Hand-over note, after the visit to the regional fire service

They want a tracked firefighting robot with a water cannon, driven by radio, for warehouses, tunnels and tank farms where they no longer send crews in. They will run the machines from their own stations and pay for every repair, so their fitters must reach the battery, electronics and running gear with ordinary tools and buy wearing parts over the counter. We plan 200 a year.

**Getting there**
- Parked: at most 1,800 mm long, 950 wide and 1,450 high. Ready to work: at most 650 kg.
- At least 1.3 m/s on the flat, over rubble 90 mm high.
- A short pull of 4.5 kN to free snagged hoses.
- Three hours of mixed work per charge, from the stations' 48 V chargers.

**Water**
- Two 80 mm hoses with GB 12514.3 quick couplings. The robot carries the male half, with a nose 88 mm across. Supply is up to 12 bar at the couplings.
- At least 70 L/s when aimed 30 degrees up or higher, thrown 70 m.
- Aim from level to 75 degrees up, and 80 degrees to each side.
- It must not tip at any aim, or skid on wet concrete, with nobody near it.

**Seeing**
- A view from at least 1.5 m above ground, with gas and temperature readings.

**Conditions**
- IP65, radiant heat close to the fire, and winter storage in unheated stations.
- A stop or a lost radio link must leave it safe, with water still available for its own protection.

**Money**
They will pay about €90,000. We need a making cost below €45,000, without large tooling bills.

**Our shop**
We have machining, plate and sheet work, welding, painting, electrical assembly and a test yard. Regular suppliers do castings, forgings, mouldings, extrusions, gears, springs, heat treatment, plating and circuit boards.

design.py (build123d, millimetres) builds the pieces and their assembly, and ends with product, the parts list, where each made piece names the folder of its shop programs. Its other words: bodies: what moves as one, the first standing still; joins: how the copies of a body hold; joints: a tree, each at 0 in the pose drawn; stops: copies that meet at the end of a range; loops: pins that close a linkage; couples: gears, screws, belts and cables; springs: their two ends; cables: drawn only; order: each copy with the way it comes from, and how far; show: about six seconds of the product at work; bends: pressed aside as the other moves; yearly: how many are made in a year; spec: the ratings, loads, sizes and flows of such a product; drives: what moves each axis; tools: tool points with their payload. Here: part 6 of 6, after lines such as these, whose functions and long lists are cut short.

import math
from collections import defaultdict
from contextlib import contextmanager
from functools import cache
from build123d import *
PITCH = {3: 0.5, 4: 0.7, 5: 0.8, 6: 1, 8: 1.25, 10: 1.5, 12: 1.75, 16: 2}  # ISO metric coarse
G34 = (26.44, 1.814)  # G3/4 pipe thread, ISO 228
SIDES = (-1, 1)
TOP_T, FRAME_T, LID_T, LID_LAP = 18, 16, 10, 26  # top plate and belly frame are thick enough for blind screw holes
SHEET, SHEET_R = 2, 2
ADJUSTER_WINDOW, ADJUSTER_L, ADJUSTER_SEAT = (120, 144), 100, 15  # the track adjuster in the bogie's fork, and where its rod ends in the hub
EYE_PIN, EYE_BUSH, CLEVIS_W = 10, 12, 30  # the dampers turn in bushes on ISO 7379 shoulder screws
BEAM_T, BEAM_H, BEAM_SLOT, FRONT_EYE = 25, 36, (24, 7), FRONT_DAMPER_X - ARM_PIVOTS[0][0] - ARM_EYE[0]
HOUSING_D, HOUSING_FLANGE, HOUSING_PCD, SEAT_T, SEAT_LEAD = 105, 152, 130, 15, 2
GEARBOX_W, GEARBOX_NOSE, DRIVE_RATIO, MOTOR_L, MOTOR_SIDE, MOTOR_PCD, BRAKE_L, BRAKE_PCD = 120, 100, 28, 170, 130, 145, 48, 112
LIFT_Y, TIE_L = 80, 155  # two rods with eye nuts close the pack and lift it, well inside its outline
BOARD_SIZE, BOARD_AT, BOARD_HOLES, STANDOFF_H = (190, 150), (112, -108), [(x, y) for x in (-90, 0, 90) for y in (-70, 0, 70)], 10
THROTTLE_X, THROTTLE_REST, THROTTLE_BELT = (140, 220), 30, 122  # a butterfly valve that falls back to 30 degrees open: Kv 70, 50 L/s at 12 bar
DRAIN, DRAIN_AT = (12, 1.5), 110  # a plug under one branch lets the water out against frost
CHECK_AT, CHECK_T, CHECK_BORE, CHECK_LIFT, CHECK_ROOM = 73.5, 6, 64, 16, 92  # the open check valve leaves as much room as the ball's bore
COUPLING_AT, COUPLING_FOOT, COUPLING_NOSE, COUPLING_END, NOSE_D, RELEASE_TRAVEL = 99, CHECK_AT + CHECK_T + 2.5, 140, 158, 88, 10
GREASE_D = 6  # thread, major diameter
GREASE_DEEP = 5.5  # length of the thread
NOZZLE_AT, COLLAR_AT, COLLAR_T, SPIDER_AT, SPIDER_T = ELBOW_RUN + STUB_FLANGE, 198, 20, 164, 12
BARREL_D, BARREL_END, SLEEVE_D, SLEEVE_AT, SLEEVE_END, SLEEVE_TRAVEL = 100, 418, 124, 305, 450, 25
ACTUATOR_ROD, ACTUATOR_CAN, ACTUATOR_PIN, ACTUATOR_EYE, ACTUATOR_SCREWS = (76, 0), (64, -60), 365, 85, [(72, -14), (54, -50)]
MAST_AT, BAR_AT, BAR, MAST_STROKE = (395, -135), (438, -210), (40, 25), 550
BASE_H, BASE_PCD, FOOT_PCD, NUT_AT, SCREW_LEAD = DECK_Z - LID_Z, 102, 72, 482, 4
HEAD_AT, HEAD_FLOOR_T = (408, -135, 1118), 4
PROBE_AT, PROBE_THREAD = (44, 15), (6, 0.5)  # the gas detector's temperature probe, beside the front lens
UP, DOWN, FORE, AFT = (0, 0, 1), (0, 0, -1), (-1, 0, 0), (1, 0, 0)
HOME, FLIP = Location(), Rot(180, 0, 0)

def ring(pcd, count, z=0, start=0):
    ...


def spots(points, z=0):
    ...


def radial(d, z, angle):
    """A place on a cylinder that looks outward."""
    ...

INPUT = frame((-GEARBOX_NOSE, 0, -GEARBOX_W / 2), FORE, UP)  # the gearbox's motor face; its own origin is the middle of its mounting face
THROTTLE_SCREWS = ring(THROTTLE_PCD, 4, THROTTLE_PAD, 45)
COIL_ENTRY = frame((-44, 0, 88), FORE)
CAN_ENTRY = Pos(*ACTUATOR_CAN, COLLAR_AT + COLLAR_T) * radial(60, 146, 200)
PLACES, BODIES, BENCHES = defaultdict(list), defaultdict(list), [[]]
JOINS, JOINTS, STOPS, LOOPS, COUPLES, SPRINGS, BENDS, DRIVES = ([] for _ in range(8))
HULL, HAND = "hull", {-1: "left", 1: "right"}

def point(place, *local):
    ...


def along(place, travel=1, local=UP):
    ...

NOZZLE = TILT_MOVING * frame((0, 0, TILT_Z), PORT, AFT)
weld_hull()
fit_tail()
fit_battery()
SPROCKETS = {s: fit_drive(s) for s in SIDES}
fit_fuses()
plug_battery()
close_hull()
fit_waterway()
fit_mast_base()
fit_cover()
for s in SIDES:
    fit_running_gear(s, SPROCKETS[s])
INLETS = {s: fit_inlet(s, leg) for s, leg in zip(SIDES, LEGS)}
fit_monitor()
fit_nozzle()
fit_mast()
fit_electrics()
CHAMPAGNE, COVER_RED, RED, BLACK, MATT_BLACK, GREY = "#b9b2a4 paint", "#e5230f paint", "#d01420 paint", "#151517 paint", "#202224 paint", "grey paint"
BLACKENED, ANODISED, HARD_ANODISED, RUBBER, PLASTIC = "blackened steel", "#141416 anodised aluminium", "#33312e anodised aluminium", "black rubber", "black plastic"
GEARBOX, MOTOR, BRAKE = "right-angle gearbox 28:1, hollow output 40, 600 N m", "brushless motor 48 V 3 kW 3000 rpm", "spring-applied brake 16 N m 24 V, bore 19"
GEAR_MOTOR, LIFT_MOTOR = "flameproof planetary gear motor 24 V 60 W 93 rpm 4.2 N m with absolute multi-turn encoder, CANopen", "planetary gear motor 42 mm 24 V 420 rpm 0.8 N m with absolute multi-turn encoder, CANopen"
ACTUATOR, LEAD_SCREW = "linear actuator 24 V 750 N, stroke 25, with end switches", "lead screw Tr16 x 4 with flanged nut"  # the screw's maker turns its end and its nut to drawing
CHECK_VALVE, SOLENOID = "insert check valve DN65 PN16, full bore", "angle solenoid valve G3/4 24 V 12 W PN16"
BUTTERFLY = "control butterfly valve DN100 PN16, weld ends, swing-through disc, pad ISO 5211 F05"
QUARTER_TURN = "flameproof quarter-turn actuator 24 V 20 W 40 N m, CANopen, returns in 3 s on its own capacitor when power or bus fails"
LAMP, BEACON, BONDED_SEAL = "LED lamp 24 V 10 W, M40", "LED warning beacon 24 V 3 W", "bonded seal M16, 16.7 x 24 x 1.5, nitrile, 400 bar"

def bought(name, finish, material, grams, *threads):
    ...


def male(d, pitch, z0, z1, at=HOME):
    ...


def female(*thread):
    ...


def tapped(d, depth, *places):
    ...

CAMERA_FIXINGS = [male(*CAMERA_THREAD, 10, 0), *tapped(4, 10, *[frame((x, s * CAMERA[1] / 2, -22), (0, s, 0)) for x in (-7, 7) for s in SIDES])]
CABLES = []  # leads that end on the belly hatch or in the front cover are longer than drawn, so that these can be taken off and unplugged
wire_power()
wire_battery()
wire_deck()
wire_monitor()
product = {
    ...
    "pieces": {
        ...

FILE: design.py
        "Gearbox": bought(GEARBOX, GREY, "cast iron", 11500, *tapped(10, 20, *ring(HOUSING_PCD, 6)), *tapped(8, 18, *[INPUT * p for p in ring(MOTOR_PCD, 4, 0, 45)])),
        "Gearbox output": bought(GEARBOX, "steel", "steel", 1400),
        "Gearbox input": bought(GEARBOX, "steel", "steel", 500),
        "Traction motor": bought(MOTOR, BLACK, "steel", 10500, *tapped(6, 14, *ring(BRAKE_PCD, 3, MOTOR_L, 90))),
        "Traction rotor": bought(MOTOR, "steel", "steel", 3900),
        "Brake": bought(BRAKE, "zinc steel", "steel", 2300, *tapped(4, 10, *ring(56, 2, BRAKE_L))),
        "Brake disc": bought(BRAKE, "steel", "steel", 255),
        "Encoder": bought("incremental encoder 2500 lines, 5 V, bore 10", PLASTIC, "plastic", 90),
        "Gear motor": bought(GEAR_MOTOR, ANODISED, "aluminium", 1500),
        "Gear motor shaft": bought(GEAR_MOTOR, "steel", "steel", 35),
        "Actuator": bought(ACTUATOR, ANODISED, "aluminium", 950, female(16, 1.5, 0, -9, CAN_ENTRY), *tapped(5, 12, *[p * FLIP for p in spots(ACTUATOR_SCREWS, COLLAR_AT + COLLAR_T)])),
        "Actuator rod": bought(ACTUATOR, BLACKENED, "stainless steel", 160),
        "Lift motor": bought(LIFT_MOTOR, "steel", "steel", 615, *tapped(4, 8, *ring(32, 4, 0, 45))),
        "Lift motor shaft": bought(LIFT_MOTOR, "steel", "steel", 15),
        "Lead screw": bought(LEAD_SCREW, "steel", "steel", 780),
        "Lead nut": bought(LEAD_SCREW, "bronze", "bronze", 280, *tapped(3, 4.5, *[radial(25.8, NUT_AT + 22, a) for a in (0, 180)])),
        "Check valve seat": bought(CHECK_VALVE, "stainless steel", "stainless steel", 90),
        "Check valve poppet": bought(CHECK_VALVE, "stainless steel", "stainless steel", 125),
        "Throttle valve": bought(BUTTERFLY, "stainless steel", "stainless steel", 1800, *tapped(6, 12, *THROTTLE_SCREWS)),
        "Throttle disc": bought(BUTTERFLY, "stainless steel", "stainless steel", 670),
        "Throttle actuator": bought(QUARTER_TURN, GREY, "aluminium", 3200),
        "Throttle hub": bought(QUARTER_TURN, "steel", "steel", 130),
        "Sprinkler valve": bought(SOLENOID, "stainless steel", "stainless steel", 950, male(*G34, 0, -12), female(*G34, 84, 68)),
        "Valve coil": bought(SOLENOID, PLASTIC, "plastic", 420, female(16, 1.5, 0, -9, COIL_ENTRY)),
        "Camera": bought("block camera 24 V 4 W, flameproof, M62 nose", BLACK, "aluminium", 450, *CAMERA_FIXINGS),
        "Window": bought("toughened glass disc 60 x 3", "clear", "glass", 21),
        "Thermal camera": bought("thermal camera 8 to 14 um, 24 V 4 W, flameproof, M62 nose", BLACK, "aluminium", 450, *CAMERA_FIXINGS),
        "Infrared window": bought("germanium window 60 x 3, hard carbon coated for 8 to 14 um", "#2b2d31 glass", "germanium", 45),
        "Gas detector": bought("six-gas and temperature sensor module 24 V 3 W, RS-485", GREY, "plastic", 380),
        "Cell": bought("lithium iron phosphate cell 3.2 V 100 Ah, aluminium terminals", "#2a62b0 plastic", "aluminium", 1950),
        "Battery manager": bought("battery management system 16S 200 A, CAN, with cell protection, tap loom and thermistors", "aluminium", "aluminium", 600),
        "Traction controller": bought("brushless motor controller 48 V 150 A, CAN, with enable input and brake output", "aluminium", "aluminium", 1400),
        "Radio": bought("video and data radio 24 V 15 W, two aerial ports", ANODISED, "aluminium", 320),
        "Converter": bought("DC converter 48 V to 24 V 20 A", "aluminium", "aluminium", 520),
        "Contactor": bought("DC contactor 200 A, coil 24 V, with precharge resistor", PLASTIC, "plastic", 430),
        "Fuse": bought("fuse 200 A 80 V, breaking 20 kA, in its covered holder", PLASTIC, "plastic", 110),
        "Converter fuse": bought("fuse 15 A 80 V in its panel holder, M25, IP67", PLASTIC, "plastic", 45, male(25, 1.5, 0, -20)),
        "Charge fuse": bought("fuse 50 A 80 V in its panel holder, M25, IP67", PLASTIC, "plastic", 45, male(25, 1.5, 0, -20)),
        "Battery connector": bought("half of a two-pole touch-safe battery connector 200 A, keyed", "#2a62b0 plastic", "plastic", 130),
        "Terminal block": bought("terminal block, 14 ways, 10 A", "grey plastic", "plastic", 40),
        "Isolator": bought("two-pole battery isolator switch 250 A, with terminal covers, IP67", "stainless steel", "stainless steel", 520, male(40, 1.5, 0, -20)),
        "Stop button": bought("emergency stop button 22 mm, 2 NC 10 A, IP67", "stainless steel", "stainless steel", 110, male(22, 1.5, 0, -20)),
        "Charging socket": bought("charging socket 60 V 40 A with screw cap, IP67", "stainless steel", "stainless steel", 480, male(40, 1.5, 0, -20)),
        "Headlamp": bought(LAMP, "aluminium", "aluminium", 160, male(40, 1.5, 0, -20)),
        "Lamp lens": bought(LAMP, "clear", "glass", 12),
        "Beacon": bought(BEACON, "stainless steel", "stainless steel", 330, male(16, 1.5, 0, -16)),
        "Beacon dome": bought(BEACON, "#b01820 plastic", "plastic", 25),
        "Drive camera": bought("bullet camera 24 V 2 W, M25", "stainless steel", "stainless steel", 140, male(25, 1.5, 0, -20)),
        "Ranger": bought("ultrasonic range sensor 24 V, 0-10 V, M18", "stainless steel", "stainless steel", 70, male(18, 1, 0, -20)),
        "Pressure sensor": bought("pressure transmitter 25 bar, 24 V, 0-10 V, M12 x 1.5 with seal, IP67", "stainless steel", "stainless steel", 90, male(12, 1.5, 0, -10)),
        "Heat probe": bought("screw-in temperature probe Pt1000, M6 x 0.5", "nickel", "brass", 12, male(*PROBE_THREAD, 0, -SHEET)),
        "Rod aerial": bought("rod aerial 1.4 GHz, sealed M16 stud foot, 1 m coaxial lead with SMA plug", "stainless steel", "stainless steel", 260, male(16, 1.5, 0, -LID_T)),
        "Whip aerial": bought("whip aerial 433 MHz, sealed M16 stud foot, 1 m coaxial lead with SMA plug", BLACKENED, "stainless steel", 330, male(16, 1.5, 0, -LID_T)),
        "Towing eye": bought("eye bolt DIN580 M16", "zinc steel", "steel", 273, male(16, 2, 0, -27)),
        "Eye nut": bought("eye nut DIN582 M6", "zinc steel", "steel", 45, female(6, PITCH[6], 0, 8.5)),
        "Gland M20": bought("flameproof cable gland M20 x 1.5", "nickel", "brass", 45, male(20, 1.5, 0, -7)),
        "Gland M16": bought("flameproof cable gland M16 x 1.5", "nickel", "brass", 30, male(16, 1.5, 0, -7)),
        "Elbow gland": bought("90 degree swivel elbow gland M16 x 1.5 for corrugated conduit, IP67", "nickel", "brass", 55, male(16, 1.5, 0, -7)),
        "Four-way gland": bought("cable gland M20 x 1.5, sealing insert 4 x 4 mm", "nickel", "brass", 45, male(20, 1.5, 0, -7)),
        "Three-way gland": bought("cable gland M16 x 1.5, sealing insert 3 x 4 mm", "nickel", "brass", 30, male(16, 1.5, 0, -7)),
        "Breather": bought("membrane breather with 0.1 bar relief valve for battery cases, M20 x 1.5, IP67", "stainless steel", "stainless steel", 60, male(20, 1.5, 0, -10)),
        "Deck grommet": bought("rubber grommet for a 58 mm hole", RUBBER, "rubber", 9),
        "Head grommet": bought("rubber grommet for a 9 mm hole", RUBBER, "rubber", 1),
        "Bulkhead grommet": bought("rubber grommet for a 22 mm hole in an 8 mm wall", RUBBER, "rubber", 3),
        "Bonded seal ring": bought(BONDED_SEAL, "zinc steel", "steel", 1.86),
        "Bonded seal lip": bought(BONDED_SEAL, RUBBER, "rubber NBR", 0.14),
        "Drain plug": bought("taper screw plug DIN906 M12x1.5, A4, hexagon socket 6", "stainless steel", "stainless steel", 6, male(*DRAIN, 0, -8)),
        "Grease nipple": bought("grease nipple M6, DIN 71412 A, straight", "zinc steel", "zinc steel", 3.1, male(GREASE_D, PITCH[GREASE_D], -GREASE_DEEP, 0)),
        "Weld stud": bought("weld stud M6 x 20, ISO 13918 PT, steel 4.8, copper plated", "copper", "mild steel", 4, male(6, PITCH[6], 2, 20)),
        "Thrust washer": bought("shim ring 25 x 35 x 1, steel, DIN 988", "steel", "steel", 4),
        "Pivot bush": bought("flanged sintered bush 25 x 32 x 20", "bronze", "bronze", 52),
        "Eye bush": bought("wrapped bush 10 x 12 x 20, ISO 3547, PTFE on bronze", "bronze", "bronze", 5),
        "Ball bush": bought("wrapped bush 12 x 14 x 8, ISO 3547, PTFE on bronze", "bronze", "bronze", 2.5),
        "Shaft seal": bought("rotary shaft seal 45 x 62 x 8 NBR", RUBBER, "rubber NBR", 22),
        "Pivot seal": bought("single-lip sealing ring G 38 x 48 x 4 NBR", RUBBER, "rubber NBR", 4),
        "Worm seal": bought("rotary shaft seal 12 x 22 x 4 NBR", RUBBER, "rubber NBR", 3),
        "V-ring": bought("V-ring seal V-90A NBR", RUBBER, "rubber NBR", 18),
        "Drive key": bought("parallel key DIN6885 A 12 x 8 x 45", "steel", "steel", 32),
        "Wheel key": bought("parallel key DIN6885 A 6 x 6 x 25", "steel", "steel", 7),
        "Circlip 25": bought("shaft circlip DIN 471 25 x 1.2", BLACKENED, "spring steel", 2),
        "Circlip 58": bought("shaft circlip DIN 471 58 x 2", BLACKENED, "spring steel", 13),
        "Circlip 85": bought("shaft circlip DIN 471 85 x 3", BLACKENED, "spring steel", 37),
        "Bore circlip 85": bought("bore circlip DIN 472 85 x 3", BLACKENED, "spring steel", 35),
        "Standoff": bought("male-female hexagon standoff M3 x 10", "brass", "brass", 2, male(3, 0.5, 0, -4.5), female(3, 0.5, STANDOFF_H, STANDOFF_H - 7)),
        "Tie rod": {"bought": f"ROD M6x{TIE_L}"},
        "Flange stud": {"bought": "ROD M6x25", "finish": "stainless steel"},
        "Adjuster rod": {"bought": f"ROD M10x{ADJUSTER_L}"},
        "Set screw M4x6": {"bought": "ISO4026 M4x6", "finish": "stainless steel"},
        "Set screw M5x12": {"bought": "ISO4026 M5x12"},
        "Dog screw M6x10": bought("set screw with dog point ISO4028 M6x10, A2", "stainless steel", "stainless steel", 1.4, male(6, PITCH[6], 0, -7)),
        "Nut M6": {"bought": "ISO4032 M6", "finish": "stainless steel"},
        "Weld nut M4": bought("hexagon weld nut DIN929 M4", "steel", "mild steel", 1.3, female(4, PITCH[4], 0, 3.5)),
        "Lock nut M6": {"bought": "ISO7040 M6"},
        "Flange nut M6": bought("hexagon flange lock nut DIN6926 M6, flange 14.2", "zinc steel", "steel", 4, female(6, PITCH[6], 0, 9.1)),
        "Nut M10": {"bought": "ISO4032 M10"},
        "Nut M16": {"bought": "ISO4032 M16"},
        "Thin nut M16": {"bought": "ISO4035 M16x1.5"},
        "Lock nut M10": {"bought": "ISO7040 M10"},
        "Lock nut M16": bought("thin all-metal prevailing-torque lock nut M16 x 1.5", "zinc steel", "steel", 20, female(16, 1.5, 0, 8)),
        "Lock nut M8": {"bought": "ISO7040 M8"},
        "Panel nut M18": bought("panel nut M18 x 1", "nickel", "brass", 8, female(18, 1, 0, 4)),
        "Panel nut M22": bought("panel nut M22 x 1.5", "nickel", "brass", 11, female(22, 1.5, 0, 4)),
        "Panel nut M25": bought("panel nut M25 x 1.5", "nickel", "brass", 13, female(25, 1.5, 0, 4)),
        "Panel nut M40": bought("panel nut M40 x 1.5", "nickel", "brass", 24, female(40, 1.5, 0, 5)),
        "Bearing 6001 inner": {"bought": "BEARING 6001"},
        "Bearing 6001 outer": {"bought": "BEARING 6001"},
        "Bearing 6004 inner": {"bought": "BEARING 6004"},
        "Bearing 6004 outer": {"bought": "BEARING 6004"},
        "Bearing 6204 inner": {"bought": "BEARING 6204"},
        "Bearing 6204 outer": {"bought": "BEARING 6204"},
        "Bearing 6209 inner": bought("deep groove ball bearing 6209-2RS", "steel", "bearing steel", 130),
        "Bearing 6209 outer": bought("deep groove ball bearing 6209-2RS", "steel", "bearing steel", 290),
        "Bearing 6301 inner": bought("deep groove ball bearing 6301-2RS", "steel", "bearing steel", 20),
        "Bearing 6301 outer": bought("deep groove ball bearing 6301-2RS", "steel", "bearing steel", 40),
        "Bearing 61817 inner": bought("deep groove ball bearing 61817-2RS", "steel", "bearing steel", 100),
        "Bearing 61817 outer": bought("deep groove ball bearing 61817-2RS", "steel", "bearing steel", 170),
        "Bearing 61917 inner": bought("deep groove ball bearing 61917-2RS", "steel", "bearing steel", 200),
        "Bearing 61917 outer": bought("deep groove ball bearing 61917-2RS", "steel", "bearing steel", 350),
        "Button screw M4x6": {"bought": "ISO7380 M4x6", "finish": "stainless steel"},
        "Button screw M4x10": {"bought": "ISO7380 M4x10", "finish": "stainless steel"},
        "Button screw M4x12": {"bought": "ISO7380 M4x12", "finish": "stainless steel"},
        "Button screw M5x12": {"bought": "ISO7380 M5x12", "finish": "stainless steel"},
        "Button screw M5x16": {"bought": "ISO7380 M5x16", "finish": "stainless steel"},
        "Button screw M5x20": {"bought": "ISO7380 M5x20", "finish": "stainless steel"},
        "Button screw M6x8": {"bought": "ISO7380 M6x8", "finish": "stainless steel"},
        "Button screw M6x12": {"bought": "ISO7380 M6x12", "finish": "stainless steel"},
        "Countersunk screw M6x20": {"bought": "ISO10642 M6x20", "finish": "stainless steel"},
        "Cap screw M3x6": {"bought": "ISO4762 M3x6", "finish": "stainless steel"},
        "Cap screw M4x8": {"bought": "ISO4762 M4x8", "finish": "stainless steel"},
        "Cap screw M4x10": {"bought": "ISO4762 M4x10", "finish": "stainless steel"},
        "Cap screw M4x12": {"bought": "ISO4762 M4x12", "finish": "stainless steel"},
        "Cap screw M4x20": {"bought": "ISO4762 M4x20", "finish": "stainless steel"},
        "Cap screw M4x35": {"bought": "ISO4762 M4x35", "finish": "stainless steel"},
        "Cap screw M5x20": {"bought": "ISO4762 M5x20", "finish": "stainless steel"},
        "Cap screw M5x30": {"bought": "ISO4762 M5x30", "finish": "stainless steel"},
        "Cap screw M6x16": {"bought": "ISO4762 M6x16", "finish": "stainless steel"},
        "Cap screw M6x20": {"bought": "ISO4762 M6x20", "finish": "stainless steel"},
        "Cap screw M6x35": {"bought": "ISO4762 M6x35", "finish": "stainless steel"},
        "Cap screw M6x50": {"bought": "ISO4762 M6x50", "finish": "stainless steel"},
        "Cap screw M6x60": {"bought": "ISO4762 M6x60", "finish": "stainless steel"},
        "Cap screw M6x90": {"bought": "ISO4762 M6x90", "finish": "stainless steel"},
        "Cap screw M8x20": {"bought": "ISO4762 M8x20", "finish": "stainless steel"},
        "Cap screw M8x25": {"bought": "ISO4762 M8x25", "finish": "stainless steel"},
        "Cap screw M8x30": {"bought": "ISO4762 M8x30 10.9 zinc flake", "finish": "zinc flake steel"},
        "Cap screw M8x35": {"bought": "ISO4762 M8x35 10.9 zinc flake", "finish": "zinc flake steel"},
        "Cap screw M10x25": {"bought": "ISO4762 M10x25", "finish": "stainless steel"},
        "Cap screw M10x40": {"bought": "ISO4762 M10x40", "finish": "stainless steel"},
        "Cap screw M10x50": {"bought": "ISO4762 M10x50", "finish": "stainless steel"},
        "Hex bolt M12x30": {"bought": "ISO4017 M12x30", "finish": "stainless steel"},
        "Shoulder screw 10x25": bought("shoulder screw ISO7379 10 x 25, M8, 12.9", "zinc steel", "steel", 28, male(8, PITCH[8], -BEAM_T - 2.8, -BEAM_T - 13)),
        "Shoulder screw 10x30": bought("shoulder screw ISO7379 10 x 30, M8, 12.9", "zinc steel", "steel", 31, male(8, PITCH[8], -CLEVIS_W - 2.8, -CLEVIS_W - 13)),
        "O-ring 12x2": {"bought": "ORING 12x2"},
        "O-ring 32x2.5": {"bought": "ORING 32x2.5"},
        "O-ring 43x2": {"bought": "ORING 43x2"},
        "O-ring 44x2": {"bought": "ORING 44x2"},
        "O-ring 76x2.5": {"bought": "ORING 76x2.5"},
        "O-ring 76x3": {"bought": "ORING 76x3"},
        "O-ring 80x3": {"bought": "ORING 80x3"},
        "O-ring 84x3.5": {"bought": "ORING 84x3.5"},
        "O-ring 86x4": {"bought": "ORING 86x4"},
        "O-ring 95x3": {"bought": "ORING 95x3"},
        "O-ring 100x3": {"bought": "ORING 100x3"},
        "O-ring 118x2.5": {"bought": "ORING 118x2.5"},
    },
    "bodies": dict(BODIES),
    "joins": JOINS,
    "joints": JOINTS,
    "stops": STOPS,
    "loops": LOOPS,
    "couples": COUPLES,
    "springs": SPRINGS,
    "bends": BENDS,
    "drives": DRIVES,
    # Supply rails. 48 V: sixteen cells, 51.2 V and 100 Ah. On the pack's own lid stand the 200 A fuse (plus), the battery manager (minus) and a touch-safe plug, whose leads go straight to the two-pole isolator:
    #   with that off, nothing on the belly hatch is live. Behind it the charging socket joins through a 50 A fuse and the converter through a 15 A one, both changed from outside, under the tail.
    #   The manager lives on its seventeen cell taps, and reads two thermistors.
    #   Switched 48 V, 130 A at full power and limited to 200 A: through the contactor to the two traction controllers. Each feeds its motor (three phases of 16 mm2), opens its 24 V brake and reads its encoder.
    #   24 V, 20 A: from the converter to the control board. Its bridges drive pan, tilt and mast (held to 3.2 A by their current sense) and the sleeve (1 A).
    #   Every other 24 V lead has a resettable fuse of its own on the board, 0.2 to 1.5 A, so that a short takes only that lead down; the board's 15 A fuse answers for the board alone.
    #   The absolute encoders of pan, tilt and mast have their 24 V and CAN pairs in the motors' cables and plugs; they count the knobs' turns without power, and the controller stops each axis at the ends of its range.
    #   The sleeve's actuator stops on its own end switches; its cable also carries the aiming camera's 24 V and video pairs, and the pan's cable the sprinkler valve's pair.
    #   Four switches feed the lamps, the beacons, the sprinkler valve and the contactor's coil. The radio, the cameras, the head with its gas detector (RS-485), the ranger and the pressure sensor (0-10 V)
    #   each have a plug with 24 V; the video pairs go on to the radio.
    #   5 V and 3.3 V: made on the board for its controller and the CAN bus to the traction controllers, the encoders, the throttle and the battery manager.
    #   Stop: each of the button's two contacts holds a 16 A relay (20 mA). The relays stand in series, ahead of a soft start, and feed the bridges, the contactor's coil, the traction controllers' enable inputs
    #   and the throttle. The controller reads both contacts and the voltage behind each relay, and closes them only on a reset, one after the other, if all four agree.
    # The jet. The throttle opens only as far as the aim allows with 12 bar at the couplings, so the pump can't outrun it: 50 L/s at -15 degrees, 55 level, 63 at 15, and fully from 30 degrees up.
    # The motors' heat leaves through the hull's sides, which the sprinkler wets, and the controllers' through the belly hatch.
    "cables": CABLES,
    "tools": [{"on": "Baffle-1", "at": point(NOZZLE, 0, 0, SLEEVE_END), "payload_kg": 0}, {"on": "Head floor-1", "at": list(HEAD_AT), "payload_kg": 3}],
    "order": BENCHES[0],
    "show": [
        {"move": {"left sprocket": 240, "right sprocket": 240}, "seconds": 1.5},
        {"move": {"mast": MAST_STROKE, "pan": 50}, "seconds": 1.5},
        {"move": {"tilt": -45, "pan": -45, "sleeve": -SLEEVE_TRAVEL, "throttle": 90 - THROTTLE_REST}, "seconds": 1.5},
        {"move": {"tilt": 15, "pan": 0, "sleeve": 0, "throttle": 0, "left sprocket": 120, "right sprocket": 360}, "seconds": 1.5},
    ],
    "spec": {
        "grams": 550000,
        "size": [1600, 830, 1290], "volts": 48, "watts": 6500, "ip": 65,
        "loads": [{"on": "Nozzle base-1", "newtons": 3600, "way": along(NOZZLE, -1)}, {"in": "Main pipe-1", "bar": 12}, {"on": "Towing eye-1", "newtons": 2250, "way": AFT}],  # the jet's reaction at full flow; half the drawbar pull
        "flows": [{"of": "water", "bar": 12, "in": point(INLETS[s], 0, 0, COUPLING_END - 11), "out": point(NOZZLE, 41, 0, BARREL_END + 10), "bore": 8,
                   "open": {f"{HAND[s]} inlet check valve": -CHECK_LIFT, "throttle": 90 - THROTTLE_REST}, "shut": {f"{HAND[s]} inlet check valve": 0}} for s in SIDES],
    },
}
